**Pneumatic parallel gripper for hired handling cells**

**Who needs it**
- A rental firm hires out robot handling cells to machine shops and packers.
- Each gripper moves from job to job, gets new fingers often, runs in dust and coolant, and is sometimes crashed.

**What it must do**
- Hold parts up to 1.3 kg, with a grip of at least ten times their weight.
- Grip with 131 N at each jaw at 0.5 MPa, 40 mm in front of the body, from outside or inside the part.
- Open by 40 mm in all, with both jaws moving together about one centre.
- Bring the part to the same place within 0.1 mm.
- Move each jaw at 100 mm/s.
- Survive one jaw being blocked at the full 0.7 MPa.
- Run a million cycles between greasings, and be greased with the jaws on.

**Limits**
- Length along the travel: 160 mm closed, 210 mm open.
- Width 85 mm; mounting face to jaw tips 90 mm.
- Mass 2 kg without fingers.
- -20 to +70 °C.

**What it must fit**
- Robot plates: two M8 bolts through the body, 56 mm apart; or four M8 threads at 60 x 62 mm with a 32 mm spigot and two 4 mm pins, 62 mm apart.
- Side bracket: two M8 threads, 40 mm apart.
- Fingers: two M8 threads in each jaw, 40 mm apart, on a flat face.
- Air: two M5 ports.
- Position sensing: 4 mm round cylinder switches, fitted by the user.

**Volume and maker**
- 2,000 a year.
- The maker is a precision machine shop. It has no casting tools, and one fitter builds and tests each unit with hand tools.

The designer's answer:

**What the brief loads**

Heights count from the mounting face. The body will be about 52 mm high, so the fingers grip at height 92.

- Normal grip: 131 N at each jaw at 0.5 MPa. The weight is 1.3 × 9.81 = 12.8 N, so the ratio is 10.3.
- Full pressure: 183 N at each jaw at 0.7 MPa, in proportion.
- Blocked jaw: the other piston's whole force goes through whatever keeps the jaws in step, so the blocked finger takes the force of both pistons.

**Layout and drive**

1. **One piston for each jaw.** A single piston driving both jaws would send one jaw's force through the gearing on every stroke. It would also need a bore of about 33 mm for the same area. With two pistons, the gearing carries only the difference between the jaws.

2. **25 mm bore, 12 mm rod on both sides.** The area is π/4 × (25² − 12²) = 378 mm², the same for opening and closing, so inside and outside grips are equal. That gives 189 N at 0.5 MPa and 264 N at 0.7 MPa. A 20 mm bore with a 10 mm rod gives 118 N, too little even before friction.

3. **Cylinders side by side.** Piston and magnet holder are 15 long and move 20. Each end needs 23.5 for stop, bush, seal and circlip, so the body is 15 + 20 + 47 = 82 long. Two cylinders in line would need 2 × 35 + 47 = 117. With jaw gaps and studs that makes 177 closed, over the 160 limit.

4. **38 mm between cylinders.** The through bolts pass between them: 25 + 9 for the M8 clearance hole + 2 × 2 of wall = 38.

**Guiding the jaws and keeping them in step**

5. **Four round shafts, no separate rails.** Each jaw is clamped to one piston rod and to the diagonally opposite rack, a 14 mm round shaft with teeth. The shop can turn and grind all of these, and round shafts are easy to wipe clean. The rod bushes are 51 apart between centres, the rack bushes 65.

6. **Holes for the other jaw's shafts.** Fully open, a shaft must still fill its far seal or wiper, so a rod must end beyond 36.5 from the middle and a rack beyond 40.5. Closed, that end lies 20 further out, past the other jaw's inner face at 46. Each jaw therefore has two clearance holes with 1 mm of play.

7. **Friction check.** At 131 N the arm from rod to grip is 56.5 mm, giving 7.4 N m, and the 19 mm side offset adds 2.5 N m square to it: 7.8 N m together. If the rod bushes took it all, their reactions would total 2 × 7.8 / 0.051 = 306 N. At an assumed friction of 0.1 that costs 31 N and leaves 158 N, so the seals may take 27 N.

8. **One pinion between the racks.** It has module 1, 24 teeth and 0.04 backlash. With one jaw blocked, a tooth carries 264 N. Tooth bending is 264 / (7.15 × 1 × 0.34) = 109 MPa, and flank pressure is an estimated 500 MPa at the pitch line, still to be tested. The racks are therefore 420 stainless with induction-hardened teeth, and the pinion is hardened 42CrMo4. The piston rods have no teeth and are 303, which turns more easily.

9. **Clamped shoulders.** The nuts pull 5 kN on each rod and 10 kN on each rack. The rod's shoulder lifts only at about 5 kN × 2.5 mm = 12.5 N m. In a normal grip at 0.7 MPa the whole moment is 10.9 N m, of which the rod gets 3.8 N m by the sharing below, so its joint holds. A jaw blocked at its finger sees 264 × 0.0565 + 264 × 0.080 = 36 N m. Shared by stiffness (diameter to the fourth power), the rod gets 12.6 N m, just where its shoulder lifts, and the rack 23 N m. The shoulders would crush aluminium, so hardened washers spread the load.

**Body, air and switches**

10. **An extruded 6063-T6 section.** Casting is ruled out. An extrusion brings the lobes over the cylinders and the C-shaped switch slots along its whole length. The slots sit 9 above and below the cylinder's centre line, with 3.0 of wall to the bore. On the centre line only 0.55 would remain.

11. **Two ports feed four chambers.** Each port reaches one end of the nearer cylinder. Two 3 mm galleries in the middle rib join each end to the opposite end of the other cylinder. At 100 mm/s the second cylinder takes 378 × 100 = 37,800 mm³/s. Through a 1.8 mm drilling that is 15 m/s, which is modest.

12. **Pinion pocket in the mounting face.** The 32 mm spigot recess runs on as the pocket. Grease goes in there with the jaws on.

13. **Soft stops.** A TPU ring in each rod cover meets the piston unit at the end of the stroke. The load is 264 N on 122 mm², or 2.2 MPa.

**How the pieces are made**

- Body and jaws: sawn from extruded sections, milled and anodised. The cylinders are honed before coating.
- Rods, tail rods, racks and axle: turned and ground. Rack teeth are cut and then hardened.
- Pistons, magnet holders and covers: turned from 6061-T6 bar.
- Pinion: turned, hobbed, hardened and ground, then sorted by tooth thickness in steps of 0.01, so that the fitter can pick one for each body with a dial gauge on the jaws.
- Bumpers: injection moulded. At 8,000 a year a small mould is justified.
- Bought: NBR seals, lined bushes, circlips, bonded ring magnets, joint screws, nuts, washers, steel balls, thread inserts, and check valves with their short hoses. There are no cables; all other air hoses and the switches are the user's.

**Order of assembly**

1. Press ten balls into the drillings, then the rack bushes and the pinion axle.
2. Build each piston unit on its rod, tighten the tail rod and true the joined rod to 0.02.
3. Grease and insert the piston units, then fit the covers and circlips.
4. Insert the racks, teeth inward, and press in the wipers.
5. Wind two thread inserts into each jaw, then fit washers and jaws. Hold each jaw 2 mm open, which bares the rod's spanner flats, and tighten to 10 N m on the rods and 18 N m on the racks.
6. Close both jaws and drop in the pinion picked for this body, which sets the timing. Add shims, wave washer, cover with sealant round its rim and in its thread, and circlip.
7. Test leakage, stroke and force.

For greasing, take the gripper off its plate, remove the circlip and turn an M3 screw into the middle of the pinion cover: it pushes on the axle's end and lifts the cover out. The cover goes back with fresh sealant round its rim and in its thread. New rod seals need the jaws off.

**Check against the brief**

| Target | Verdict |
|---|---|
| 131 N at each jaw, both directions | To be tested; 27 N is left for seal friction |
| 1.3 kg at ten times its weight | 10.3 times, if the grip test passes |
| 40 mm opening, jaws in step | Met: 2 × 20 |
| 0.1 mm repeatability | To be tested; a gripped part can shift by the backlash, 0.04, and by the pinion's play on its axle, up to 0.05, 0.09 in all. One sorting step more makes 0.10, which leaves nothing for wear, so the play on the axle has to be cut. Bush play doesn't count, as every grip takes it up the same way. With 0.08 backlash the part could shift by 0.13, so the pinion is picked for each body; whether it still runs freely in the cold has to be tested |
| 100 mm/s | To be tested, set by throttles, which are neither in the model nor in the box yet |
| One jaw blocked at 0.7 MPa | Not met yet: the rod's shoulder sees 12.6 N m and lifts at 12.5, so it needs a wider face and more pull from its nut. The rack's shoulder must be hardened, and it and the rod's screwed joint at the piston have still to be worked out. Bending is low in the teeth, 109 MPa, and in the axle, 528 × 8 / 39.8 = 106 MPa; all to be tested |
| A million cycles between greasings | 1.5 million planned, to be tested |
| Greased with jaws on | Met for the teeth and axle, through the pinion pocket; the cylinders keep their first grease, whose life is to be tested |
| Length 160 closed, 210 open | Met: 142 and 182 over the studs |
| Width 85, height 90 | Met: 76 and 81 |
| 2 kg | Estimated 1.65 kg, to be weighed |
| -20 to +70 °C | NBR and grease chosen for it; to be tested |
| Plates, bracket, fingers, ports | Patterns and threads match; the firm has yet to say whether its plates' spigots stand no more than 1.5 high and their pins no more than 4.5 |
| 4 mm switches | Slots fit; switching to be tested |
| No casting, hand assembly | Met, with a hand press |
| 2,000 a year | Pace of assembly to be tested |
| Dust, coolant, crashes, frequent new fingers | To be tested; a bare rim would let dust and coolant past the pinion cover, so it is set in soft sealant, anew at each greasing. The M3 thread that lifts the cover out goes right through, so sealant fills it too. Threads cut straight in aluminium would wear with each change of fingers, so the finger threads have steel inserts, 12 long; the body's mounting threads have none yet and need them too |

**Trade-offs and open points**

- On its own, the gripper lets go when the air fails. Check valves usually belong to the user's machine, but this gripper changes machines often, so two pilot-operated ones come with it, in short hoses from its ports. They trap air, so each has a hand release; how long they hold the grip has to be tested.
- The jaws close to 5 mm from the body, and the shaft ends leave and re-enter the jaws' holes. The cell needs a guard, which the firm hasn't confirmed.
- The wall between a cover's circlip groove and the wiper seat is 1.0 mm. It lies outside the air seals.
- The rack's shoulder carries 10,000 / 26.2 = 382 MPa under its nut, so the tightening torque matters. Annealed 420 yields at about 345 MPa, and only the teeth are hardened. This stays open: the shoulder must be hardened too, and worked out with a blocked jaw's 23 N m on top.
- At both ends of travel the rack's flat runs 1.7 mm into a bush.
- The side threads are only 10 deep and take 12 N m at most; whether the bracket needs more is still to be asked.

The valves with their hoses, the throttles and the cover's sealant aren't drawn in the model that follows. I won't release the gripper without them.

design.py (build123d, millimetres) builds the pieces and their assembly, and ends with product, the parts list, where each made piece names the folder of its shop programs. Its other words: bodies: what moves as one, the first standing still; joins: how the copies of a body hold; joints: a tree, each at 0 in the pose drawn; flexible: thin and springy; stops: copies that meet at the end of a range; couples: gears, screws, belts and cables; order: each copy with the way it comes from, and how far; show: about six seconds of the product at work; stands: false if it is held, hung or bolted down; mounted: what a wall, door or bench holds; yearly: how many are made in a year; spec: the ratings, loads, sizes and flows of such a product; drives: what moves each axis; tools: tool points with their payload; tolerances: datums, sizes and fits that matter, by piece. Part 1 of 2:

FILE: design.py
"""Wide-opening pneumatic parallel gripper, 25 mm bore, 40 mm stroke.

Body and jaws: x is the travel, y the width, z the height above the mounting face.
Round pieces lie along their own z.
"""
import math

from build123d import *


# Cylinders and shafts
BORE = 25
JAW_TRAVEL = 20  # each jaw
ROD_D, ROD_Y = 12, 19
RACK_D, RACK_Y = 14, 17
ROD_Z, RACK_Z = 35.5, 12
RUNNING = 0.03  # comes off every shaft that runs or slides in a bush or bore
LEAD = 0.3  # lead-in on bores and spigots
SEAL_LEAD_ANGLE = 20  # lead-in where a seal goes in, ISO 3601-2

# Body section
BODY_L, BODY_W, BODY_H = 82, 76, 52
BODY_CORNER, BODY_BLEND, BODY_BREAK = 1, 0.4, 0.3
LOBE_R = 15
TROUGH_W, TROUGH_FLANK = 20.6, 60
SLOT_D, SLOT_NECK, SLOT_MOUTH, SLOT_DEPTH, SLOT_PITCH = 4.3, 3, 5, 3.8, 18  # C-slots for 4 mm round switches
FOOT_BREAK = 0.5  # along the milled mounting face

# Bores in the body's ends
COVER_SEAT_D, COVER_SEAT_DEPTH = 26, 5.5  # one cone leads from it into the cylinder and stops the cover; gauged to 0.05 in depth
COVER_CLIP_GROOVE, COVER_CLIP_EDGE = 27.2, 1.8  # DIN 472 26 x 1.2
CLIP_T, CLIP_SLOT = 1.2, 1.3  # DIN 472
UNDERCUT_D, UNDERCUT_X, UNDERCUT_W, UNDERCUT_RAMP = 25.8, 18.5, 5.4, 14  # the air drillings end in it, clear of a passing piston seal
WIPER_D, WIPER_GRIP, WIPER_L, WIPER_SEAT = 18, 0.25, 3, 3.5
BUSH_L, BUSH_WALL, BUSH_LEAD_L, BUSH_LEAD_ANGLE = 10, 1, 0.6, 20  # ISO 3547

# Mounting
THROUGH_D, THROUGH_PITCH, THROUGH_CHAMFER = 9, 56, 0.5  # ISO 273 clearance for M8
MOUNT_M, MOUNT_DRILL, MOUNT_SINK = 8, 6.8, 8.6  # M8 x 1.25
MOUNT_X, MOUNT_Y, MOUNT_THREAD, MOUNT_DEPTH = 60, 62, 16, 20  # the user's screws take 17.7 N m at most
SIDE_PITCH, SIDE_Z, SIDE_THREAD, SIDE_DEPTH = 40, 18, 10, 12  # the user's screws take 12 N m at most
DOWEL_D, DOWEL_DEPTH, DOWEL_SLOT = 4, 4.5, 5  # H9 hole and slot for ISO 2338 4 h8 pins
RECESS_D, RECESS_FREE, RECESS_DEPTH = 32, 1.5, 18.5  # H9 locating recess, which runs on as the pinion's pocket
RECESS_GROOVE = 33.7  # DIN 472 32 x 1.2, on a short edge: it bears only the wave washer's 25 N
DRILL_POINT = 140

# Air ways
PORT_M, PORT_DRILL, PORT_PITCH, PORT_Z = 5, 4.2, 38, 16  # M5 x 0.8 ports, ISO 16030
PORT_SPOT_D, PORT_SPOT = 8, 0.3
PORT_THREAD, PORT_DEPTH = 6, 11
WAY_D = 3  # galleries and risers
GALLERY_Y, GALLERY_Z = 7.2, 48.4  # drilled from both ends
RISER_Y, RISER_DEPTH = 28, 30
BIG_BALL, BIG_BALL_SEAT, BIG_BALL_SEAT_L, BIG_BALL_SUNK = 4, 3.95, 3.6, 2.25
SMALL_BALL, SMALL_BALL_SUNK, SMALL_BALL_MOUTH = 2, 1, 2.3
SMALL_BALL_SEAT, SMALL_BALL_SEAT_L = 1.95, 1.5  # reamed
FEED_X, FEED_Y = 17, 7.6
FEED_D, FEED_DEPTH = 1.8, 13
CROSS_X, CROSS_Y = (-17, -20), 9.9  # staggered, so that the two cross drillings pass each other
CROSS_DEPTH = 21.5

# Jaw
JAW_GAP = 92  # closed
JAW_W, JAW_T, JAW_FOOT, JAW_STEP, JAW_TOP, TIP_T = 64, 21, 1, 52, 81, 14
JAW_CORNER, JAW_ROOT, JAW_BREAK = 0.6, 1, 0.5
FINGER_M, FINGER_PITCH, FINGER_FROM_TIP = 8, 40, 14  # M8 x 1.25 for the user's fingers
INSERT_D, INSERT_L = 9.6, 12  # steel wire inserts for these threads, below both faces of the jaw
STUD_HOLE, FREE_PLAY = 10.5, 1
NUT_POCKET_D, NUT_POCKET_DEPTH = 23, 10.7  # takes a 16 mm socket
ROD_WASHER_D, RACK_WASHER_D, WASHER_T, WASHER_PLAY = 16, 18, 1.2, 0.2  # DIN 988 S, hardened
KEY_HOLE_L, KEY_HOLE_R = 12.4, 3  # takes the rack's flats
CONE_D, CONE_BORE, CONE_T, CONE_HIGH = 21, 10.5, 1.8, 1.9  # JIS B 1251 1L for M10, pressed down from 2.3
NUT_AF, NUT_HEX, NUT_H, NUT_CROWN, NUT_ROUND = 16, 8.4, 11.4, 15, 1.2  # nylon-insert nut M10 x 1.25

# Shaft ends
STUD_M, STUD_PITCH, STUD_L, STUD_PLAIN = 10, 1.25, 25, 8  # M10 x 1.25, ISO 4395
STUD_TIP_D, STUD_TIP_L, STUD_TIP_CHAMFER = 7.6, 1.2, 0.7
RELIEF_W, RELIEF_DEPTH = 1.5, 0.3
SHOULDER_LEAD, SHOULDER_LEAD_L = 0.3, 0.8  # starts inside the seals' lips, which cross the thread on a sleeve
FLAT_DEPTH = 0.5
FLAT_L, FLAT_RUN_OUT = 6, 8  # the radius lifts the rod seal's lip at 20 degrees, and ends outside it in use
FLAT_TURN = (28, 53)
KEY_D, KEY_PLAY, KEY_L = 12, 0.1, 8.5  # the rack's neck
KEY_AF, KEY_AF_PLAY, KEY_FROM = 10.2, 0.03, 1  # its two flats lie in the jaw, and keep the teeth square to the pinion
RACK_STUD_PLAIN = 10.5
TAIL_PROUD = 1  # free ends, beyond the closed jaw
TAIL_LEAD, TAIL_LEAD_L = 0.6, 1

# Piston unit
SPIGOT_D, SPIGOT_PLAY, SPIGOT_ENTRY, SPIGOT_RECESS = 9, 0.01, 9, 9.5  # H7/g6 in the tail
JOINT_M, JOINT_DRILL, JOINT_L, JOINT_IN_ROD = 6, 5, 25, 13  # ISO 4026 M6 x 25
JOINT_THREAD, JOINT_DEPTH = 15, 18
PISTON_D, PISTON_L, PISTON_BOSS_D, PISTON_BOSS_L = 24.6, 9, 20, 3
PISTON_GROOVE_D, PISTON_GROOVE_W, PISTON_SEAL_W = 18, 3, 2.4
CORD, CORD_DEPTH, CORD_SLOT = 1.5, 1.2, 2  # O-rings, squeezed 20%
RING_LEAD, RING_LEAD_L = 0.35, 0.6  # into the piston's O-ring recess
MAGNET_D, MAGNET_BORE, MAGNET_T, MAGNET_PLAY = 22, 16, 4, 0.2
HOLDER_L = 6
LIP = 0.25  # each seal lip stands this far into what it seals on

# Rod cover
COVER_FLANGE_D, COVER_FLOAT = 25.8, 0.25  # air holds the cover on its circlip, this far off the cone; gauged to 0.05
COVER_NOSE_D, COVER_NOSE_L, COVER_RING_AT = 22, 4.5, 8
COVER_LAND_D = 12.4
BUMPER_D, BUMPER_BORE, BUMPER_T, BUMPER_SUNK, BUMPER_PLAY = 19, 13, 3, 2, 0.2
BEAD_D, BEAD_T, BEAD_GROOVE, BEAD_SLOT = 19.8, 0.8, 20, 1  # holds the bumper in its cover
BUMPER_VENTS, BUMPER_VENT_W, BUMPER_VENT_DEPTH = 4, 2, 0.6  # let the air behind a seated piston
ROD_SEAL_D, ROD_SEAL_L, ROD_SEAL_ROOM = 18, 3.5, 3.8
COVER_MOUTH_D, COVER_MOUTH_L = 13.4, 1.5  # the wall behind the rod seal

# Pinion
MODULE, TEETH, PRESSURE_ANGLE, BACKLASH = 1, 24, 20, 0.04  # the pinion is picked for each body, to keep this backlash
RACK_GAPS, RACK_GAPS_BEHIND = 11, 2
TOOTH_FLAT_L, TOOTH_FLAT_R = 34, 3  # the teeth stand in a flat, so that their tips are 7 wide
PINION_W = 10
AXLE_D, AXLE_GRIP, AXLE_SEAT_L = 8, 0.025, 14  # H7/r6
AXLE_LEAD, AXLE_LEAD_L = 0.25, 1
AXLE_COLLAR_D, AXLE_HOLE_DEPTH = 14, 15.5
WAVE_D, WAVE_BORE, WAVE_T, WAVE_HIGH = 14, 8.2, 0.15, 0.6  # pressed down from 1.08
SHIM_D, SHIM_T = 14, 0.2  # DIN 988, one on each side of the wave washer
LID_D, LID_RIM, LID_BOSS_D, LID_FLOOR = 31.9, 1.5, 18, 1.1
PULL_M = 3  # M3 x 0.5, through the cover's middle: a screw pushes on the axle's end and lifts the cover out of its sealant
LID_FLOAT = 0.3  # the wave washer holds the cover on its circlip, this far off the axle's end

# Worked out from the sizes above
END = BODY_L / 2
STACK_L = PISTON_L + HOLDER_L
STOP_X = (STACK_L + JAW_TRAVEL) / 2
COVER_X = STOP_X + BUMPER_T - BUMPER_SUNK
COVER_L = END - COVER_CLIP_EDGE - CLIP_T - COVER_X
COVER_PILOT_D = BORE - RUNNING
CONE_RUN = 0.5 / math.tan(math.radians(SEAL_LEAD_ANGLE))  # length of a seal's lead-in for each millimetre of diameter
BORE_MOUTH_X = END - COVER_SEAT_DEPTH - (COVER_SEAT_D - BORE) * CONE_RUN
COVER_PILOT_END, COVER_FLANGE_AT = [BORE_MOUTH_X + (d - BORE) * CONE_RUN + COVER_FLOAT - COVER_X for d in (COVER_PILOT_D, COVER_FLANGE_D)]
RACK_WAY_D = RACK_D + 2 * BUSH_WALL
MOUTH_AT = COVER_L - COVER_MOUTH_L
ROD_SEAL_AT = MOUTH_AT - ROD_SEAL_ROOM
SHAFT_L = JAW_GAP + JAW_T + TAIL_PROUD
ROD_L = JAW_GAP / 2 + STOP_X - STACK_L
SPIGOT_L = STACK_L + SPIGOT_ENTRY
TAIL_L = SHAFT_L - ROD_L - STACK_L
PISTON_GROOVE_AT = (PISTON_BOSS_L + PISTON_L) / 2
HOLDER_HUB_L = MAGNET_T + MAGNET_PLAY
PITCH_R = MODULE * TEETH / 2
RACK_PITCH = math.pi * MODULE
FIRST_GAP = JAW_GAP / 2 - RACK_GAPS_BEHIND * RACK_PITCH
TOOTH_FLAT_X, TOOTH_FLAT_AT = RACK_Y - PITCH_R + MODULE, (JAW_GAP + JAW_TRAVEL) / 2
PINION_Z = RACK_Z - PINION_W / 2
AXLE_COLLAR_L = RECESS_DEPTH - PINION_Z - PINION_W
LID_Z = RECESS_FREE + CLIP_T
LID_L = PINION_Z - WAVE_HIGH - 2 * SHIM_T - LID_Z
AXLE_JOURNAL_L = PINION_Z + PINION_W - LID_Z - LID_FLOOR - LID_FLOAT
CROSS_Z = BODY_H - (CROSS_Y - ROD_Y + TROUGH_W / 2) * math.tan(math.radians(TROUGH_FLANK))

UP = (Align.CENTER, Align.CENTER, Align.MIN)
DOWN = (Align.CENTER, Align.CENTER, Align.MAX)
SIDES = (1, -1)

# Mouths of the air ways, each a plane whose z points out of the body
FEEDS = [Plane((FEED_X, s * FEED_Y, BODY_H)) for s in SIDES]
CROSSINGS = [Plane((x, s * CROSS_Y, CROSS_Z), x_dir=(1, 0, 0), z_dir=(0, s * math.sin(math.radians(TROUGH_FLANK)), math.cos(math.radians(TROUGH_FLANK))))
             for x, s in zip(CROSS_X, SIDES)]
RISERS = [Plane((s * PORT_PITCH / 2, RISER_Y, 0), x_dir=(1, 0, 0), z_dir=(0, 0, -1)) for s in SIDES]
GALLERY_ENDS = [Plane((e * END, s * GALLERY_Y, GALLERY_Z), x_dir=(0, 1, 0), z_dir=(e, 0, 0)) for e in SIDES for s in SIDES]


def end_planes(x, y, z):
    """The four ends of a pair of shaft lines, x from the middle; z of each plane points outward."""
    return [Plane((e * x, s * y, z), x_dir=(0, e, 0), z_dir=(e, 0, 0)) for e in SIDES for s in SIDES]


def turned(*corners):
    """A solid of revolution about z, from the corners (diameter, z) of its half section."""
    with BuildPart(mode=Mode.PRIVATE) as solid:
        with BuildSketch(Plane.XZ):
            with BuildLine():
                Polyline(*[(d / 2, z) for d, z in corners], close=True)
            make_face()
        revolve(axis=Axis.Z)
    return solid.part


def drilled(d, depth, sink=0):
    """A blind hole down from z = 0, with the drill's point and a 90 degree countersink."""
    point = d / 2 / math.tan(math.radians(DRILL_POINT / 2))
    mouth = [(sink, 0), (d, (d - sink) / 2)] if sink else [(d, 0)]
    return turned((0, 0), *mouth, (d, -depth), (0, -depth - point))


def tapped(m, drill, thread, depth, sink=0):
    """A blind tapped hole down from z = 0: the thread at its major diameter, and the tap drill beyond."""
    point = drill / 2 / math.tan(math.radians(DRILL_POINT / 2))
    mouth = [(sink, 0), (m, (m - sink) / 2)] if sink else [(m, 0)]
    return turned((0, 0), *mouth, (m, -thread), (drill, -thread), (drill, -depth), (0, -depth - point))


def rims(part, d, *heights):
    """The circular edges of diameter d at those heights."""
    return part.edges().filter_by(GeomType.CIRCLE).filter_by(
        lambda e: abs(2 * e.radius - d) < 1e-3 and any(abs(e.arc_center.Z - z) < 1e-3 for z in heights))


def body_outline():
    """The outside of the body, in width and height."""
    with BuildSketch(mode=Mode.PRIVATE) as trough:
        Trapezoid(TROUGH_W, BODY_H - ROD_Z, TROUGH_FLANK, rotation=180, align=(Align.CENTER, Align.MIN))
        with Locations((0, ROD_Z - BODY_H)):
            Circle(LOBE_R, mode=Mode.SUBTRACT)
    with BuildSketch(mode=Mode.PRIVATE) as slot:
        Trapezoid(SLOT_MOUTH, (SLOT_MOUTH - SLOT_NECK) / 2, 45, rotation=90, align=(Align.CENTER, Align.MIN))
        Rectangle(SLOT_DEPTH, SLOT_NECK, align=(Align.MAX, Align.CENTER))
        with Locations((-SLOT_DEPTH, 0)):
            Circle(SLOT_D / 2)
    with BuildSketch(mode=Mode.PRIVATE) as outline:
        Rectangle(BODY_W, BODY_H, align=(Align.CENTER, Align.MIN))
        chamfer(outline.vertices().group_by(Axis.Y)[0], FOOT_BREAK)
        fillet(outline.vertices().group_by(Axis.Y)[-1], BODY_CORNER)
        with Locations(*[(s * ROD_Y, BODY_H) for s in SIDES]):
            add(trough.sketch, mode=Mode.SUBTRACT)
        with Locations(*[Location((s * BODY_W / 2, ROD_Z + k * SLOT_PITCH / 2), 90 - 90 * s) for s in SIDES for k in SIDES]):
            add(slot.sketch, mode=Mode.SUBTRACT)
        fillet(outline.vertices().filter_by(lambda v: 2 * BODY_CORNER < v.Y < BODY_H - 2 * BODY_CORNER or abs(v.X) < BODY_W / 2 - 2 * BODY_CORNER), BODY_BLEND)
    return outline.sketch


def make_body():
    groove = COVER_CLIP_EDGE + CLIP_SLOT
    floor = UNDERCUT_W / 2
    ramp = floor + (UNDERCUT_D - BORE) / 2 / math.tan(math.radians(UNDERCUT_RAMP))
    cover_seat = turned((0, 0), (COVER_SEAT_D + 2 * LEAD, 0), (COVER_SEAT_D, -LEAD), (COVER_SEAT_D, -COVER_CLIP_EDGE), (COVER_CLIP_GROOVE, -COVER_CLIP_EDGE),
                        (COVER_CLIP_GROOVE, -groove), (COVER_SEAT_D, -groove), (COVER_SEAT_D, -COVER_SEAT_DEPTH), (BORE, BORE_MOUTH_X - END), (0, BORE_MOUTH_X - END))
    undercut = turned((0, -ramp), (BORE, -ramp), (UNDERCUT_D, -floor), (UNDERCUT_D, floor), (BORE, ramp), (0, ramp))
    wiper_seat = turned((0, 0), (WIPER_D + 2 * LEAD, 0), (WIPER_D, -LEAD), (WIPER_D, -WIPER_SEAT), (RACK_WAY_D + 2 * LEAD, -WIPER_SEAT), (RACK_WAY_D, -WIPER_SEAT - LEAD),
                        (0, -WIPER_SEAT - LEAD))
    pinion_pocket = turned((0, 0), (RECESS_D + 2 * LEAD, 0), (RECESS_D, LEAD), (RECESS_D, RECESS_FREE), (RECESS_GROOVE, RECESS_FREE), (RECESS_GROOVE, RECESS_FREE + CLIP_SLOT),
                           (RECESS_D, RECESS_FREE + CLIP_SLOT), (RECESS_D, RECESS_DEPTH), (0, RECESS_DEPTH))
    small_ball_seat = turned((0, LEAD), (SMALL_BALL_MOUTH + 2 * LEAD, LEAD), (SMALL_BALL_SEAT, (SMALL_BALL_SEAT - SMALL_BALL_MOUTH) / 2), (SMALL_BALL_SEAT, -SMALL_BALL_SEAT_L),
                             (0, -SMALL_BALL_SEAT_L))
    mounting_face = Plane((0, 0, 0), x_dir=(1, 0, 0), z_dir=(0, 0, -1))
    with BuildPart() as body:
        # The extrusion, with its four shaft lines, each bored through from one end
        with BuildSketch(Plane.YZ):
            add(body_outline())
        extrude(amount=END, both=True)
        chamfer([e for f in body.faces().filter_by(Axis.X) for e in f.edges()], BODY_BREAK)
        with BuildSketch(Plane.YZ):
            for y, z, d in ((ROD_Y, ROD_Z, BORE), (RACK_Y, RACK_Z, RACK_WAY_D)):
                with Locations((y, z), (-y, z)):
                    Circle(d / 2)
        extrude(amount=END, both=True, mode=Mode.SUBTRACT)
        # Seats and undercuts at both ends
        with Locations(*end_planes(END, ROD_Y, ROD_Z)):
            add(cover_seat, mode=Mode.SUBTRACT)
        with Locations(*end_planes(UNDERCUT_X, ROD_Y, ROD_Z)):
            add(undercut, mode=Mode.SUBTRACT)
        with Locations(*end_planes(END, RACK_Y, RACK_Z)):
            add(wiper_seat, mode=Mode.SUBTRACT)
        # Mounting face
        add(pinion_pocket, mode=Mode.SUBTRACT)
        with Locations(mounting_face.offset(-RECESS_DEPTH)):
            add(drilled(AXLE_D, AXLE_HOLE_DEPTH, AXLE_D + 2 * LEAD), mode=Mode.SUBTRACT)
        with Locations(mounting_face):
            with GridLocations(MOUNT_X, MOUNT_Y, 2, 2):
                add(tapped(MOUNT_M, MOUNT_DRILL, MOUNT_THREAD, MOUNT_DEPTH, MOUNT_SINK), mode=Mode.SUBTRACT)
        with BuildSketch():
            with Locations((0, MOUNT_Y / 2)):
                Circle(DOWEL_D / 2)
            with Locations((0, -MOUNT_Y / 2)):
                SlotOverall(DOWEL_SLOT, DOWEL_D, rotation=90)
        extrude(amount=DOWEL_DEPTH, mode=Mode.SUBTRACT)
        chamfer(body.edges(Select.LAST).filter_by_position(Axis.Z, 0, 0), LEAD)
        with GridLocations(THROUGH_PITCH, 0, 2, 1):
            Cylinder(THROUGH_D / 2, BODY_H, align=UP, mode=Mode.SUBTRACT)
        chamfer(rims(body, THROUGH_D, 0, BODY_H), THROUGH_CHAMFER)
        # Side threads
        with Locations(*[Plane((s * SIDE_PITCH / 2, -BODY_W / 2, SIDE_Z), z_dir=(0, -1, 0)) for s in SIDES]):
            add(tapped(MOUNT_M, MOUNT_DRILL, SIDE_THREAD, SIDE_DEPTH, MOUNT_SINK), mode=Mode.SUBTRACT)
        # Ports: -x closes the jaws, +x opens them
        with Locations(*[Plane((s * PORT_PITCH / 2, BODY_W / 2, PORT_Z), z_dir=(0, 1, 0)) for s in SIDES]):
            Cylinder(PORT_SPOT_D / 2, PORT_SPOT, align=DOWN, mode=Mode.SUBTRACT)
            add(tapped(PORT_M, PORT_DRILL, PORT_THREAD, PORT_DEPTH), mode=Mode.SUBTRACT)
        # Risers lead from the ports to the upper bore; each gallery joins one end of its own bore to the far end of the other
        with Locations(*RISERS):
            add(drilled(WAY_D, RISER_DEPTH), mode=Mode.SUBTRACT)
        with BuildSketch(Plane.YZ):
            with Locations(*[(s * GALLERY_Y, GALLERY_Z) for s in SIDES]):
                Circle(WAY_D / 2)
        extrude(amount=END, both=True, mode=Mode.SUBTRACT)
        with Locations(*RISERS, *GALLERY_ENDS):
            Cylinder(BIG_BALL_SEAT / 2, BIG_BALL_SEAT_L, align=DOWN, mode=Mode.SUBTRACT)
        with Locations(*FEEDS):
            add(drilled(FEED_D, FEED_DEPTH), mode=Mode.SUBTRACT)
        with Locations(*[mouth.offset(LEAD) for mouth in CROSSINGS]):
            add(drilled(FEED_D, CROSS_DEPTH + LEAD), mode=Mode.SUBTRACT)
        with Locations(*FEEDS, *CROSSINGS):
            add(small_ball_seat, mode=Mode.SUBTRACT)
    return body.part


def jaw_outline():
    """The jaw's stepped extrusion, in thickness and height; the flat inner face is x = 0."""
    with BuildSketch(mode=Mode.PRIVATE) as outline:
        Polygon((0, JAW_FOOT), (JAW_T, JAW_FOOT), (JAW_T, JAW_STEP), (TIP_T, JAW_STEP), (TIP_T, JAW_TOP), (0, JAW_TOP), align=None)
        root = outline.vertices().sort_by_distance((TIP_T, JAW_STEP))[0]
        corners = [v for v in outline.vertices() if v.distance_to(root) > 0]
        fillet(root, JAW_ROOT)
        fillet([outline.vertices().sort_by_distance(v)[0] for v in corners], JAW_CORNER)
    return outline.sketch


# Places (y, z) in the right jaw; the left one is the same piece turned round
JAW_STUDS = [(-ROD_Y, ROD_Z), (RACK_Y, RACK_Z)]
WASHER_SEATS = [ROD_WASHER_D + WASHER_PLAY, RACK_WASHER_D + WASHER_PLAY]
JAW_FREE_ENDS = [(ROD_Y, ROD_Z, ROD_D + FREE_PLAY), (-RACK_Y, RACK_Z, RACK_D + FREE_PLAY)]
JAW_FINGERS = [(s * FINGER_PITCH / 2, JAW_TOP - FINGER_FROM_TIP) for s in SIDES]


def make_jaw():
    def through(d, length):
        return turned((0, 0), (d + 2 * LEAD, 0), (d, LEAD), (d, length - LEAD), (d + 2 * LEAD, length), (0, length))

    floor = JAW_T - NUT_POCKET_DEPTH
    pocket = [(NUT_POCKET_D + 2 * LEAD, JAW_T), (NUT_POCKET_D, JAW_T - LEAD), (NUT_POCKET_D, floor)]
    with BuildPart() as jaw:
        with BuildSketch(Plane.XZ):
            add(jaw_outline())
        extrude(amount=JAW_W / 2, both=True)
        chamfer([e for f in jaw.faces().filter_by(Axis.Y) for e in f.edges()], JAW_BREAK)
        # Nut pockets; the rack's is open to the foot
        with BuildSketch(Plane.XY.offset(RACK_Z)):
            with Locations((0, RACK_Y)):
                Polygon(*[(x, d / 2) for d, x in pocket], *[(x, -d / 2) for d, x in reversed(pocket)], align=None)
        extrude(amount=-RACK_Z, mode=Mode.SUBTRACT)
        with Locations(Plane.YZ):
            for place, seat in zip(JAW_STUDS, WASHER_SEATS):
                with Locations(place):
                    add(turned((0, JAW_T), *pocket, (0, floor)), mode=Mode.SUBTRACT)
                    add(turned((0, 0), (seat + 2 * LEAD, 0), (seat, LEAD), (seat, WASHER_T), (0, WASHER_T)), mode=Mode.SUBTRACT)
        # A round hole with play for the piston rod, and a close one for the rack's flats
        with BuildSketch(Plane.YZ):
            with Locations(JAW_STUDS[0]):
                Circle(STUD_HOLE / 2)
            with Locations(JAW_STUDS[1]):
                RectangleRounded(KEY_HOLE_L, KEY_AF, KEY_HOLE_R)
        extrude(amount=floor, mode=Mode.SUBTRACT)
        chamfer(jaw.edges(Select.LAST).filter_by_position(Axis.X, WASHER_T - 1e-3, WASHER_T + 1e-3), LEAD)
        with Locations(Plane.YZ):
            for y, z, d in JAW_FREE_ENDS:
                with Locations((y, z)):
                    add(through(d, JAW_T), mode=Mode.SUBTRACT)
            with Locations(*JAW_FINGERS):
                add(through(INSERT_D, TIP_T), mode=Mode.SUBTRACT)
    return jaw.part


def stud_tip():
    """Corners (diameter, z) of a shaft's tip, up to the thread; the shoulder is z = 0."""
    tip = -STUD_L + STUD_TIP_L
    return [(STUD_TIP_D - 2 * STUD_TIP_CHAMFER, -STUD_L), (STUD_TIP_D, -STUD_L + STUD_TIP_CHAMFER), (STUD_TIP_D, tip), (STUD_M, tip + (STUD_M - STUD_TIP_D) / 2)]


def key_neck():
    """Corners (diameter, z) of the step from the rack's stud up to its neck."""
    neck = KEY_D - KEY_PLAY
    return [(STUD_M, -KEY_L), (neck, -KEY_L + (neck - STUD_M) / 2)]


def shoulder(stud, d):
    """Corners (diameter, z) of the relief and the shoulder between a stud and its shaft."""
    relief = stud - 2 * RELIEF_DEPTH
    return [(stud, -RELIEF_W), (relief, -RELIEF_W), (relief, 0), (d - 2 * SHOULDER_LEAD, 0), (d, SHOULDER_LEAD_L)]


def make_piston_rod():
    d, spigot, end = ROD_D - RUNNING, SPIGOT_D - SPIGOT_PLAY, ROD_L + SPIGOT_L
    neck = spigot - 2 * RELIEF_DEPTH
    with BuildPart() as rod:
        add(turned((0, -STUD_L), *stud_tip(), *shoulder(STUD_M, d), (d, ROD_L), (neck, ROD_L), (neck, ROD_L + RELIEF_W), (spigot, ROD_L + RELIEF_W), (spigot, end), (0, end)))
        chamfer(rims(rod, spigot, end), LEAD)
        with Locations((0, 0, end)):
            add(tapped(JOINT_M, JOINT_DRILL, JOINT_THREAD, JOINT_DEPTH, JOINT_M + LEAD), mode=Mode.SUBTRACT)
        # Spanner flats, which run out in a radius
        with BuildSketch(Plane.YZ):
            with GridLocations(ROD_D - 2 * FLAT_DEPTH + 2 * FLAT_RUN_OUT, 0, 2, 1):
                SlotCenterToCenter(2 * FLAT_L, 2 * FLAT_RUN_OUT, rotation=90)
        extrude(amount=ROD_D / 2, both=True, mode=Mode.SUBTRACT)
    return rod.part


def make_tail_rod():
    d = ROD_D - RUNNING
    with BuildPart() as tail:
        add(turned((0, 0), (d, 0), (d, TAIL_L - TAIL_LEAD_L), (d - 2 * TAIL_LEAD, TAIL_L), (0, TAIL_L)))
        Cylinder(SPIGOT_D / 2, SPIGOT_RECESS, align=UP, mode=Mode.SUBTRACT)
        chamfer(rims(tail, SPIGOT_D, 0), LEAD)
        with Locations(Plane((0, 0, SPIGOT_RECESS), z_dir=(0, 0, -1))):
            add(tapped(JOINT_M, JOINT_DRILL, JOINT_THREAD, JOINT_DEPTH), mode=Mode.SUBTRACT)
    return tail.part


def make_rack():
    d, pitch_line = RACK_D - RUNNING, RACK_Y - PITCH_R
    half, slope = RACK_PITCH / 4, math.tan(math.radians(PRESSURE_ANGLE))
    top, root = 1.1 * MODULE, 1.25 * MODULE
    with BuildPart() as rack:
        add(turned((0, -STUD_L), *stud_tip(), *key_neck(), *shoulder(KEY_D - KEY_PLAY, d), (d, SHAFT_L - TAIL_LEAD_L), (d - 2 * TAIL_LEAD, SHAFT_L), (0, SHAFT_L)))
        # The neck's two flats
        with BuildSketch(Plane.XY.offset(-KEY_FROM)):
            Rectangle(RACK_D, RACK_D)
            Rectangle(RACK_D, KEY_AF - KEY_AF_PLAY, mode=Mode.SUBTRACT)
        extrude(amount=-KEY_L, mode=Mode.SUBTRACT)
        # Flat and tooth gaps, facing +x
        with BuildSketch(Plane.XZ):
            with Locations((TOOTH_FLAT_X, TOOTH_FLAT_AT)):
                RectangleRounded(RACK_D, TOOTH_FLAT_L + 2 * TOOTH_FLAT_R, TOOTH_FLAT_R, align=(Align.MIN, Align.CENTER))
            with Locations(*[(pitch_line, FIRST_GAP + k * RACK_PITCH) for k in range(RACK_GAPS)]):
                Polygon((-root, -half + root * slope), (top, -half - top * slope), (top, half + top * slope), (-root, half - root * slope), align=None)
        extrude(amount=RACK_D / 2, both=True, mode=Mode.SUBTRACT)
    return rack.part


def make_piston():
    recess = SPIGOT_D + 2 * CORD_DEPTH
    with BuildPart() as piston:
        add(turned((SPIGOT_D, 0), (PISTON_BOSS_D, 0), (PISTON_BOSS_D, PISTON_BOSS_L), (PISTON_D, PISTON_BOSS_L), (PISTON_D, PISTON_L), (SPIGOT_D, PISTON_L)))
        chamfer(rims(piston, PISTON_D, PISTON_BOSS_L, PISTON_L) + rims(piston, PISTON_BOSS_D, 0) + rims(piston, SPIGOT_D, 0), LEAD)
        with BuildSketch(Plane.XZ):
            with Locations((PISTON_GROOVE_D / 2, PISTON_GROOVE_AT)):
                Rectangle(PISTON_D, PISTON_GROOVE_W, align=(Align.MIN, Align.CENTER))
        revolve(axis=Axis.Z, mode=Mode.SUBTRACT)
        # O-ring recess, closed by the magnet holder
        with Locations((0, 0, PISTON_L)):
            add(turned((0, 0), (recess + 2 * RING_LEAD, 0), (recess, -RING_LEAD_L), (recess, -CORD_SLOT), (0, -CORD_SLOT)), mode=Mode.SUBTRACT)
    return piston.part


def make_magnet_holder():
    hub = MAGNET_BORE - MAGNET_PLAY
    with BuildPart() as holder:
        add(turned((SPIGOT_D, 0), (hub, 0), (hub, HOLDER_HUB_L), (MAGNET_D, HOLDER_HUB_L), (MAGNET_D, HOLDER_L), (SPIGOT_D, HOLDER_L)))
        chamfer(rims(holder, hub, 0) + rims(holder, SPIGOT_D, 0) + rims(holder, MAGNET_D, HOLDER_L), LEAD)
    return holder.part


def make_rod_cover():
    bush_d = ROD_D + 2 * BUSH_WALL
    with BuildPart() as cover:
        add(turned((0, 0), (COVER_NOSE_D, 0), (COVER_NOSE_D, COVER_NOSE_L), (COVER_PILOT_D, COVER_NOSE_L), (COVER_PILOT_D, COVER_PILOT_END),
                   (COVER_FLANGE_D, COVER_FLANGE_AT), (COVER_FLANGE_D, COVER_L), (0, COVER_L)))
        # Bumper recess, bush seat, land and mouth
        add(turned((0, 0), (BUMPER_D, 0), (BUMPER_D, BUMPER_SUNK), (bush_d, BUMPER_SUNK), (bush_d, BUMPER_SUNK + BUSH_L), (COVER_LAND_D, BUMPER_SUNK + BUSH_L),
                   (COVER_LAND_D, MOUTH_AT), (COVER_MOUTH_D, MOUTH_AT), (COVER_MOUTH_D, COVER_L), (0, COVER_L)), mode=Mode.SUBTRACT)
        chamfer(rims(cover, COVER_PILOT_D, COVER_NOSE_L) + rims(cover, COVER_NOSE_D, 0) + rims(cover, BUMPER_D, 0) + rims(cover, bush_d, BUMPER_SUNK)
                + rims(cover, COVER_MOUTH_D, COVER_L), LEAD)
        # Grooves for the O-ring, the rod seal and the bumper's bead
        with BuildSketch(Plane.XZ):
            with Locations((BORE / 2 - CORD_DEPTH, COVER_RING_AT)):
                Rectangle(CORD_SLOT, CORD_SLOT, align=(Align.MIN, Align.CENTER))
            with Locations((0, ROD_SEAL_AT)):
                Rectangle(ROD_SEAL_D / 2, ROD_SEAL_ROOM, align=Align.MIN)
            with Locations((0, BUMPER_SUNK - BEAD_SLOT)):
                Rectangle(BEAD_GROOVE / 2, BEAD_SLOT, align=Align.MIN)
        revolve(axis=Axis.Z, mode=Mode.SUBTRACT)
    return cover.part


def make_bumper():
    d = BUMPER_D - BUMPER_PLAY
    with BuildPart() as bumper:
        Cylinder(d / 2, BUMPER_T, align=UP)
        with Locations((0, 0, BUMPER_T)):
            Cylinder(BEAD_D / 2, BEAD_T, align=DOWN)
        Cylinder(BUMPER_BORE / 2, BUMPER_T, align=UP, mode=Mode.SUBTRACT)
        with PolarLocations((d + BUMPER_BORE) / 4, BUMPER_VENTS, start_angle=45):
            Box(d - BUMPER_BORE, BUMPER_VENT_W, BUMPER_VENT_DEPTH, align=UP, mode=Mode.SUBTRACT)
    return bumper.part


def make_pinion():
    tip, root = PITCH_R + MODULE, PITCH_R - 1.25 * MODULE
    base = PITCH_R * math.cos(math.radians(PRESSURE_ANGLE))

    def involute(r):
        pressure = math.acos(base / r)
        return math.tan(pressure) - pressure

    def flank(r, side):
        """A point on one side of the gap that is centred on +x."""
        angle = (RACK_PITCH / 2 + BACKLASH) / (2 * PITCH_R) - involute(PITCH_R) + involute(max(r, base))
        return r * math.cos(angle), side * r * math.sin(angle)

    radii = [base + (tip + 0.1 * MODULE - base) * (k / 5) ** 1.5 for k in range(6)]
    with BuildSketch(mode=Mode.PRIVATE) as gap:
        with BuildLine():
            for side in SIDES:
                Line(flank(root, side), flank(base, side))
                Spline(*[flank(r, side) for r in radii])
            ThreePointArc(flank(root, 1), (root, 0), flank(root, -1))
            Line(flank(radii[-1], 1), flank(radii[-1], -1))
        make_face()
    with BuildPart() as pinion:
        with BuildSketch():
            Circle(tip)
            Circle(AXLE_D / 2, mode=Mode.SUBTRACT)
            with PolarLocations(0, TEETH, start_angle=180 / TEETH):
                add(gap.sketch, mode=Mode.SUBTRACT)
        extrude(amount=PINION_W)
        chamfer(rims(pinion, AXLE_D, 0, PINION_W), LEAD)
        # The tooth tips are chamfered, to slide into mesh
        add(turned((0, 0), (2 * (tip - LEAD), 0), (2 * (tip + LEAD), 2 * LEAD), (2 * (tip + LEAD), PINION_W - 2 * LEAD), (2 * (tip - LEAD), PINION_W), (0, PINION_W)),
            mode=Mode.INTERSECT)
    return pinion.part


def make_pinion_axle():
    journal, seat, neck = AXLE_D - RUNNING, AXLE_D + AXLE_GRIP, AXLE_D - 2 * RELIEF_DEPTH
    collar, end = AXLE_COLLAR_L, AXLE_COLLAR_L + AXLE_SEAT_L
    with BuildPart() as axle:
        add(turned((0, -AXLE_JOURNAL_L), (journal, -AXLE_JOURNAL_L), (journal, -RELIEF_W), (neck, -RELIEF_W), (neck, 0), (AXLE_COLLAR_D, 0), (AXLE_COLLAR_D, collar),
                   (neck, collar), (neck, collar + RELIEF_W), (seat, collar + RELIEF_W), (seat, end - AXLE_LEAD_L), (seat - 2 * AXLE_LEAD, end), (0, end)))
        chamfer(rims(axle, journal, -AXLE_JOURNAL_L), LEAD)
    return axle.part


def make_pinion_cover():
    with BuildPart() as lid:
        Cylinder(LID_D / 2, LID_RIM, align=UP)
        Cylinder(LID_BOSS_D / 2, LID_L, align=UP)
        with Locations((0, 0, LID_FLOOR)):
            Cylinder(AXLE_D / 2, LID_L, align=UP, mode=Mode.SUBTRACT)
        chamfer(rims(lid, LID_D, LID_RIM) + rims(lid, LID_BOSS_D, LID_L) + rims(lid, AXLE_D, LID_L), LEAD)
        Cylinder(PULL_M / 2, LID_FLOOR, align=UP, mode=Mode.SUBTRACT)
    return lid.part


# Bought parts

def make_bush(bore):
    # ISO 3547 wrapped bush; its butt joint is drawn shut
    outside = bore + 2 * BUSH_WALL
    with BuildPart() as bush:
        Cylinder(outside / 2, BUSH_L, align=UP)
        chamfer(rims(bush, outside, 0, BUSH_L), BUSH_LEAD_L, BUSH_LEAD_L * math.tan(math.radians(BUSH_LEAD_ANGLE)), reference=bush.faces().filter_by(GeomType.CYLINDER)[0])
        Cylinder(bore / 2, BUSH_L, align=UP, mode=Mode.SUBTRACT)
        chamfer(rims(bush, bore, 0, BUSH_L), 0.2 * BUSH_WALL)
    return bush.part


def make_circlip(groove, t, lug, back, hole, gap):
    """DIN 472, sprung into its groove."""
    outer = groove / 2
    reach, across = outer - lug + hole, gap / 2 + hole
    turn = math.asin(across / reach)
    with BuildPart() as ring:
        with BuildSketch() as flat:
            Circle(outer + back)
            with Locations((0, -0.2 * back)):
                Circle(outer - 0.8 * back, mode=Mode.SUBTRACT)
            with Locations(Location((0, 0, 0), (0, 0, math.degrees(turn)))):
                with Locations((-gap / 4, -outer)):
                    Rectangle(2 * hole + gap / 2, 2 * lug)
            mirror(about=Plane.YZ)
            Circle(outer, mode=Mode.INTERSECT)
            Rectangle(gap, 2 * outer, align=(Align.CENTER, Align.MAX), mode=Mode.SUBTRACT)
            fillet(flat.vertices(), 0.2 * back)
            with Locations(*[(s * across, -reach * math.cos(turn)) for s in SIDES]):
                Circle(hole / 2, mode=Mode.SUBTRACT)
        extrude(amount=t)
    return ring.part


def make_cover_circlip():
    return make_circlip(COVER_CLIP_GROOVE, CLIP_T, lug=4.7, back=2.8, hole=2, gap=5.3)


def make_pinion_circlip():
    return make_circlip(RECESS_GROOVE, CLIP_T, lug=5.4, back=3.2, hole=2.5, gap=6.6)


def make_o_ring(bore):
    with BuildPart() as ring:
        Torus((bore + CORD) / 2, CORD / 2)
    return ring.part


def make_piston_seal():
    inner, outer = PISTON_GROOVE_D / 2 - LIP, BORE / 2 + LIP
    with BuildPart() as seal:
        with BuildSketch(Plane.XZ):
            with Locations(((inner + outer) / 2, 0)):
                SlotOverall(outer - inner, PISTON_SEAL_W)
        revolve(axis=Axis.Z)
    return seal.part


def make_rod_seal():
    """A U-cup that opens toward -z, with a wiper lip at its heel."""
    d, outside, length = ROD_D, ROD_SEAL_D, ROD_SEAL_L
    middle, lip = (d + outside) / 2, 2 * LIP
    return turned((d + 1, 0), (middle - 1, 0), (middle, length / 2), (middle + 1, 0), (outside - 0.6, 0), (outside + lip, 0.6), (outside, length / 2), (outside, length),
                  (d + 0.4, length), (d - lip, length - 0.3), (d + 0.6, length - 1.1), (d + 0.6, length / 2), (d - lip, 0.6))


def make_rack_wiper():
    """A press-in ring whose lip leans toward +z."""
    d, outside, lip = RACK_D, WIPER_D + WIPER_GRIP, 2 * LIP
    return turned((d + 0.8, 0), (outside - 0.4, 0), (outside, 0.3), (outside, WIPER_L), (outside - 1.4, WIPER_L), (outside - 1.8, WIPER_L / 2),
                  (d + 0.6, WIPER_L), (d - lip, WIPER_L - 0.4), (d + 0.8, 1))


def make_magnet():
    # A bonded ring, mild enough that a slot switch trips at one place of the stroke only
    with BuildPart() as magnet:
        Cylinder(MAGNET_D / 2, MAGNET_T, align=UP)
        Cylinder(MAGNET_BORE / 2, MAGNET_T, align=UP, mode=Mode.SUBTRACT)
        fillet(magnet.edges().filter_by(GeomType.CIRCLE), LEAD)
    return magnet.part


def make_joint_screw():
    with BuildPart() as screw:
        Cylinder(JOINT_M / 2, JOINT_L, align=DOWN)
        chamfer(rims(screw, JOINT_M, -JOINT_L), 0.1 * JOINT_M)
        with BuildSketch():
            RegularPolygon(JOINT_M / 4, 6, major_radius=False)
        extrude(amount=-JOINT_M, mode=Mode.SUBTRACT)
    return screw.part


def make_lock_nut():
    corners = NUT_AF / math.cos(math.radians(30))
    face, beyond = 0.99 * NUT_AF, 1.01 * corners
    bevel = (beyond - face) / 2 * math.tan(math.radians(30))
    with BuildPart() as nut:
        with BuildSketch():
            RegularPolygon(NUT_AF / 2, 6, major_radius=False)
        extrude(amount=NUT_HEX)
        add(turned((0, 0), (face, 0), (beyond, bevel), (beyond, NUT_HEX - bevel), (face, NUT_HEX), (0, NUT_HEX)), mode=Mode.INTERSECT)
        Cylinder(NUT_CROWN / 2, NUT_H, align=UP)
        fillet(rims(nut, NUT_CROWN, NUT_H), NUT_ROUND)
        Cylinder(STUD_M / 2, NUT_H, align=UP, mode=Mode.SUBTRACT)
    return nut.part


def make_washer(shaft, outside, t):
    with BuildPart() as washer:
        Cylinder(outside / 2, t, align=UP)
        Cylinder(shaft / 2 + RUNNING, t, align=UP, mode=Mode.SUBTRACT)
    return washer.part


def make_flat_washer():
    return make_washer(STUD_M, ROD_WASHER_D, WASHER_T)


def make_rack_washer():
    return make_washer(KEY_D, RACK_WASHER_D, WASHER_T)


def make_shim_ring():
    return make_washer(AXLE_D, SHIM_D, SHIM_T)


def make_conical_washer():
    return turned((CONE_D, 0), (CONE_D, CONE_T), (CONE_BORE, CONE_HIGH), (CONE_BORE, CONE_HIGH - CONE_T))


def make_wave_washer():
    wave, turns = (WAVE_HIGH - WAVE_T) / 2, [math.radians(10 * k) for k in range(36)]
    inner, outer = [Edge.make_spline([(d / 2 * math.cos(a), d / 2 * math.sin(a), wave + wave * math.cos(3 * a)) for a in turns], periodic=True) for d in (WAVE_BORE, WAVE_D)]
    with BuildPart() as washer:
        extrude(Face.make_surface_from_curves(inner, outer), amount=WAVE_T, dir=(0, 0, 1))
    return washer.part


def make_finger_insert():
    # A wire thread insert, drawn as a plain sleeve
    with BuildPart() as sleeve:
        Cylinder(INSERT_D / 2, INSERT_L, align=UP)
        Cylinder(FINGER_M / 2, INSERT_L, align=UP, mode=Mode.SUBTRACT)
    return sleeve.part


def make_ball(d):
    with BuildPart() as ball:
        Sphere(d / 2)
    return ball.part


LYING = Pos(0, 0, BODY_W / 2) * Rot(90, 0, 0)
LINKS = [LYING * Rot(0, 0, 180), LYING]  # left, right


def shaft_places(y, z):
    """The shoulders of the left and right link's shaft; z points from the jaw into the body, x toward the other shaft of the pair."""
    return [link * Plane((JAW_GAP / 2, y, z), x_dir=(0, -y, 0), z_dir=(-1, 0, 0)).location for link in LINKS]


RODS, RACKS = [shaft_places(y, z) for y, z in JAW_STUDS]
STUDS = [place * Rot(180, 0, 0) for place in RODS + RACKS]  # z points out through the jaw
INSERTS = [link * Plane((JAW_GAP / 2 + (TIP_T - INSERT_L) / 2, y, z), z_dir=(1, 0, 0)).location for y, z in JAW_FINGERS for link in LINKS]  # left, right, left, right
COVERS = [LYING * plane.location for plane in end_planes(COVER_X, ROD_Y, ROD_Z)]
RACK_ENDS = [LYING * plane.location for plane in end_planes(END - WIPER_SEAT, RACK_Y, RACK_Z)]
SMALL_BALLS = [LYING * mouth.offset(-SMALL_BALL_SUNK).location for mouth in FEEDS + CROSSINGS]
BIG_BALLS = [LYING * mouth.offset(-BIG_BALL_SUNK).location for mouth in RISERS + GALLERY_ENDS]


def along(z):
    return Pos(0, 0, z)

if __name__ == "__main__":
    jaw, rod, tail, rack, piston, holder = make_jaw(), make_piston_rod(), make_tail_rod(), make_rack(), make_piston(), make_magnet_holder()
    cover, bumper, rod_bush, rack_bush = make_rod_cover(), make_bumper(), make_bush(ROD_D), make_bush(RACK_D)
    piston_seal, rod_seal, wiper = make_piston_seal(), make_rod_seal(), make_rack_wiper()
    piston_ring, cover_ring = make_o_ring(SPIGOT_D), make_o_ring(BORE - 2 * CORD)
    cover_clip, magnet, screw = make_cover_circlip(), make_magnet(), make_joint_screw()
    nut, washer, rack_washer, cone, shim = make_lock_nut(), make_flat_washer(), make_rack_washer(), make_conical_washer(), make_shim_ring()
    small_ball, big_ball, insert = make_ball(SMALL_BALL), make_ball(BIG_BALL), make_finger_insert()
    assembly = Compound(children=[
        LYING * make_body(),  # Body-1
        *[link * Pos(JAW_GAP / 2, 0, 0) * jaw for link in LINKS],  # Jaw
        *[place * insert for place in INSERTS],  # Finger insert
        *[place * Rot(0, 0, turn) * rod for place, turn in zip(RODS, (-FLAT_TURN[0], FLAT_TURN[1]))],  # Piston rod
        *[place * along(ROD_L) * piston for place in RODS],  # Piston
        *[place * along(ROD_L + PISTON_GROOVE_AT) * piston_seal for place in RODS],  # Piston seal
        *[place * along(ROD_L + PISTON_L - CORD_SLOT / 2) * piston_ring for place in RODS],  # Piston O-ring
        *[place * along(ROD_L + PISTON_L) * magnet for place in RODS],  # Magnet
        *[place * along(ROD_L + PISTON_L) * holder for place in RODS],  # Magnet holder
        *[place * along(ROD_L + SPIGOT_L - JOINT_IN_ROD + JOINT_L) * screw for place in RODS],  # Joint screw, thread lock
        *[place * along(ROD_L + STACK_L) * tail for place in RODS],  # Tail rod
        *[place * rack for place in RACKS],  # Rack
        *[place * washer for place in STUDS[:2]],  # Flat washer
        *[place * rack_washer for place in STUDS[2:]],  # Rack washer
        *[place * along(JAW_T - NUT_POCKET_DEPTH) * cone for place in STUDS],  # Conical washer
        *[place * along(JAW_T - NUT_POCKET_DEPTH + CONE_HIGH) * nut for place in STUDS],  # Lock nut
        *[place * cover for place in COVERS],  # Rod cover
        *[place * along(BUMPER_SUNK - BUMPER_T) * bumper for place in COVERS],  # Bumper
        *[place * along(BUMPER_SUNK) * rod_bush for place in COVERS],  # Rod bush
        *[place * along(MOUTH_AT - ROD_SEAL_L) * rod_seal for place in COVERS],  # Rod seal
        *[place * along(COVER_RING_AT) * cover_ring for place in COVERS],  # Cover O-ring
        *[place * along(COVER_L) * cover_clip for place in COVERS],  # Cover circlip
        *[place * along(-BUSH_L) * rack_bush for place in RACK_ENDS],  # Rack bush
        *[place * wiper for place in RACK_ENDS],  # Rack wiper
        LYING * along(PINION_Z + PINION_W) * make_pinion_axle(),  # Pinion axle-1
        LYING * along(PINION_Z) * make_pinion(),  # Pinion-1
        LYING * along(PINION_Z - SHIM_T - WAVE_HIGH) * make_wave_washer(),  # Wave washer-1
        *[LYING * along(z) * shim for z in (PINION_Z - SHIM_T, LID_Z + LID_L)],  # Shim ring
        LYING * along(LID_Z) * make_pinion_cover(),  # Pinion cover-1
        LYING * along(RECESS_FREE) * make_pinion_circlip(),  # Pinion circlip-1
        *[place * small_ball for place in SMALL_BALLS],  # Small ball plug
        *[place * big_ball for place in BIG_BALLS],  # Large ball plug
    ])


def spot(x, y, z):
    """A point of the body's own frame, as the gripper lies."""
    return [round(v, 3) for v in (LYING * Pos(x, y, z)).position]


def way(place, sign=1):
    """The direction of a place's z."""
    return [round(sign * v, 4) for v in Plane(place).z_dir]


def put(copy, place, travel, sign=1):
    return {"put": [copy], "from": way(place, sign), "travel": travel}


def link_copies(n):
    pieces = ["Jaw", "Piston rod", "Piston", "Piston seal", "Piston O-ring", "Magnet", "Magnet holder", "Joint screw, thread lock", "Tail rod", "Rack", "Flat washer", "Rack washer"]
    return [f"{piece}-{n}" for piece in pieces] + [f"{piece}-{k}" for piece in ("Conical washer", "Lock nut", "Finger insert") for k in (n, n + 2)]


def piston_unit(n, place):
    # The joint screw is set to its height by the driver. The joined rod is rolled on V-blocks and trued to 0.02 of run-out.
    return {"group": f"piston unit {n}", "steps": [
        {"put": [f"Piston rod-{n}"]}, put(f"Piston-{n}", place, 30), put(f"Piston seal-{n}", place, 25), put(f"Piston O-ring-{n}", place, 20),
        put(f"Magnet-{n}", place, 20), put(f"Magnet holder-{n}", place, 20), put(f"Joint screw, thread lock-{n}", place, 20), put(f"Tail rod-{n}", place, 30)]}


def cover_unit(n, place):
    return {"group": f"cover unit {n}", "steps": [
        {"put": [f"Rod cover-{n}"]}, put(f"Rod bush-{n}", place, 15, -1), put(f"Bumper-{n}", place, 6, -1), put(f"Cover O-ring-{n}", place, 12, -1),
        put(f"Rod seal-{n}", place, 10)]}


def jaw_unit(n):
    return {"group": f"jaw unit {n}", "steps": [{"put": [f"Jaw-{n}"]}, *[put(f"Finger insert-{k}", INSERTS[k - 1], 20) for k in (n, n + 2)]]}


def thread(male, d, pitch, start, end):
    return {"male": male, "d": d, "pitch": pitch, "from": start, "to": end}


def stud_thread(plain):
    return thread(True, STUD_M, STUD_PITCH, [0, 0, -STUD_L + STUD_TIP_L], [0, 0, -plain])


def fit(at, d, size, **more):
    """Limits of a round face, by a point on its axis."""
    return {"at": [round(v, 3) for v in at], "d": round(d, 3), "size": size, **more}


def level(at, within):
    """Limits of a flat face, by a point on it."""
    return {"at": [round(v, 3) for v in at], "place": within}


def limits(datums, *features):
    return {"general": "ISO 2768-mK", "datums": [[round(v, 3) for v in point] for point in datums], "features": list(features)}


F7 = [-0.004, 0.014]  # f7 of the bush's bore, on a 12 or 14 shaft as drawn
CORNERS = [(e, s) for e in SIDES for s in SIDES]
# All limits hold after coating. Circlip grooves are DIN 472, H12 across and H13 wide; a groove gauge measures their outer walls.
# The faces that the piston rod's joint clamps are square to the spigot, and parallel, within 0.005.
TOLERANCES = {
    "Body": limits(
        [(0, (RECESS_D + MOUNT_Y) / 4, 0), (RECESS_D / 2, 0, RECESS_FREE / 2), (END, 0, ROD_Z)],
        *[fit((e * (COVER_X + COVER_RING_AT), s * ROD_Y, ROD_Z), BORE, "H8", position=0.05, ra=0.4) for e, s in CORNERS],
        *[fit((0, s * ROD_Y, ROD_Z), BORE, "H8", position=0.05, ra=0.4) for s in SIDES],
        *[fit((END - WIPER_SEAT - BUSH_L / 2, s * RACK_Y, RACK_Z), RACK_WAY_D, "H7", position=0.05) for s in SIDES],
        *[fit((e * (END - WIPER_SEAT / 2), s * RACK_Y, RACK_Z), WIPER_D, "H9") for e, s in CORNERS],
        *[fit((e * (END - COVER_CLIP_EDGE / 2), s * ROD_Y, ROD_Z), COVER_SEAT_D, "JS10") for e, s in CORNERS],
        *[fit((e * (END - COVER_CLIP_EDGE - CLIP_SLOT / 2), s * ROD_Y, ROD_Z), COVER_CLIP_GROOVE, "H12") for e, s in CORNERS],
        *[level((e * (END - COVER_CLIP_EDGE), s * ROD_Y, ROD_Z - (COVER_SEAT_D + COVER_CLIP_GROOVE) / 4), 0.05) for e, s in CORNERS],
        *[fit((0, 0, z), RECESS_D, "H9") for z in (RECESS_FREE / 2, LID_Z + LID_RIM / 2)], fit((0, 0, RECESS_FREE + CLIP_SLOT / 2), RECESS_GROOVE, "H12"),
        level(((RECESS_D + RECESS_GROOVE) / 4, 0, RECESS_FREE), 0.05), level((AXLE_COLLAR_D / 2, 0, RECESS_DEPTH), 0.05),
        fit((0, 0, RECESS_DEPTH + AXLE_SEAT_L / 2), AXLE_D, "H7", position=0.03),
        fit((0, MOUNT_Y / 2, DOWEL_DEPTH / 2), DOWEL_D, "H9", position=0.05),
        *[level((s * DOWEL_D / 2, -MOUNT_Y / 2, DOWEL_DEPTH / 2), 0.02) for s in SIDES],
        *[fit(mouth.offset(-BIG_BALL_SUNK).origin, BIG_BALL_SEAT, "H7") for mouth in RISERS + GALLERY_ENDS],
        *[fit(mouth.offset(-SMALL_BALL_SUNK).origin, SMALL_BALL_SEAT, "H7") for mouth in FEEDS + CROSSINGS]),
    "Jaw": limits(
        [(0, 0, JAW_STEP), (JAW_T / 3, RACK_Y, RACK_Z - KEY_AF / 2), (JAW_T / 2, JAW_W / 2, ROD_Z)],
        level((JAW_T / 3, RACK_Y, RACK_Z + KEY_AF / 2), 0.015),
        *[level((WASHER_T, y + seat / 2 - 1, z), 0.03) for (y, z), seat in zip(JAW_STUDS, WASHER_SEATS)],
        fit((JAW_T / 3, *JAW_STUDS[0]), STUD_HOLE, "H12", position=0.1)),
    "Piston rod": limits(
        [(ROD_D / 2 - RUNNING / 2, 0, ROD_L / 2), ((SPIGOT_D + ROD_D) / 4, 0, ROD_L)],
        fit((0, 0, ROD_L / 2), ROD_D - RUNNING, F7, ra=0.2), fit((0, 0, ROD_L + STACK_L), SPIGOT_D - SPIGOT_PLAY, "js6", position=0.01),
        level(((STUD_M + ROD_D) / 4 - LEAD / 2, 0, 0), 0.05)),
    "Tail rod": limits(
        [(ROD_D / 2 - RUNNING / 2, 0, TAIL_L / 2), ((SPIGOT_D + ROD_D) / 4, 0, 0)],
        fit((0, 0, TAIL_L / 2), ROD_D - RUNNING, F7, ra=0.2), fit((0, 0, SPIGOT_RECESS / 2), SPIGOT_D, "H7", position=0.02)),
    "Rack": limits(
        [(-(RACK_D - RUNNING) / 2, 0, SHAFT_L / 2), ((KEY_D + RACK_D) / 4 - LEAD / 2, 0, 0), (0, (KEY_AF - KEY_AF_PLAY) / 2, -KEY_L / 2)],
        fit((0, 0, SHAFT_L - BUSH_L), RACK_D - RUNNING, F7, ra=0.4), fit((0, 0, -KEY_L / 2), KEY_D - KEY_PLAY, "js10"),
        level((0, -(KEY_AF - KEY_AF_PLAY) / 2, -KEY_L / 2), 0.015)),
    "Piston": limits(
        [(PISTON_BOSS_D / 3, 0, 0), (SPIGOT_D / 2, 0, PISTON_BOSS_L)],
        fit((0, 0, PISTON_BOSS_L), SPIGOT_D, "H8"), fit((0, 0, PISTON_L - CORD_SLOT / 2), SPIGOT_D + 2 * CORD_DEPTH, "H9"),
        fit((0, 0, PISTON_GROOVE_AT), PISTON_GROOVE_D, "h9", position=0.03, ra=1.6), fit((0, 0, PISTON_L - 1), PISTON_D, "h9"),
        level((PISTON_BOSS_D / 3, 0, PISTON_L), 0.02)),
    "Magnet holder": limits(
        [((SPIGOT_D + MAGNET_BORE) / 4, 0, 0), (SPIGOT_D / 2, 0, HOLDER_L / 2)],
        fit((0, 0, HOLDER_L / 2), SPIGOT_D, "H8"), fit((0, 0, HOLDER_HUB_L / 2), MAGNET_BORE - MAGNET_PLAY, "h11"),
        level(((MAGNET_BORE + MAGNET_D) / 4, 0, HOLDER_HUB_L), 0.05), level((MAGNET_D / 3, 0, HOLDER_L), 0.02)),
    "Rod cover": limits(
        [(COVER_PILOT_D / 2, 0, (COVER_RING_AT + COVER_PILOT_END) / 2), (COVER_NOSE_D / 2, 0, COVER_L)],
        *[fit((0, 0, (COVER_RING_AT + z) / 2), COVER_PILOT_D, "js7") for z in (COVER_NOSE_L, COVER_PILOT_END)], fit((0, 0, COVER_L - 1), COVER_FLANGE_D, "h9"),
        fit((0, 0, BUMPER_SUNK + BUSH_L / 2), ROD_D + 2 * BUSH_WALL, "H7", position=0.02),
        fit((0, 0, COVER_RING_AT), BORE - 2 * CORD_DEPTH, "h9", ra=1.6), fit((0, 0, ROD_SEAL_AT + ROD_SEAL_ROOM / 2), ROD_SEAL_D, "H10", position=0.05, ra=1.6),
        level(((BUMPER_D + BUMPER_BORE) / 4 + LEAD, 0, BUMPER_SUNK), 0.05)),
    "Pinion": limits(
        [(AXLE_D / 2, 0, PINION_W / 2), (AXLE_D, 0, PINION_W)],
        fit((0, 0, PINION_W / 2), AXLE_D, "H7", ra=0.4), level((AXLE_D, 0, 0), 0.02)),
    "Pinion axle": limits(
        [((AXLE_D + AXLE_GRIP) / 2, 0, AXLE_SEAT_L / 2), ((AXLE_D + AXLE_COLLAR_D) / 4, 0, AXLE_COLLAR_L)],
        fit((0, 0, AXLE_SEAT_L / 2), AXLE_D + AXLE_GRIP, [-0.006, 0.003]), fit((0, 0, -PINION_W / 2), AXLE_D - RUNNING, "js6", position=0.01, ra=0.4),
        level(((AXLE_D + AXLE_COLLAR_D) / 4, 0, 0), 0.03), level((0, 0, -AXLE_JOURNAL_L), 0.05)),
    "Pinion cover": limits(
        [(LID_BOSS_D / 2, 0, 0), (LID_D / 2, 0, LID_RIM / 2)],
        fit((0, 0, LID_RIM / 2), LID_D, "h9"), fit((0, 0, (LID_FLOOR + LID_L) / 2), AXLE_D, "H9", position=0.03),
        level((AXLE_D / 3, 0, LID_FLOOR), 0.05), level((LID_BOSS_D / 3, 0, LID_L), 0.03)),
}
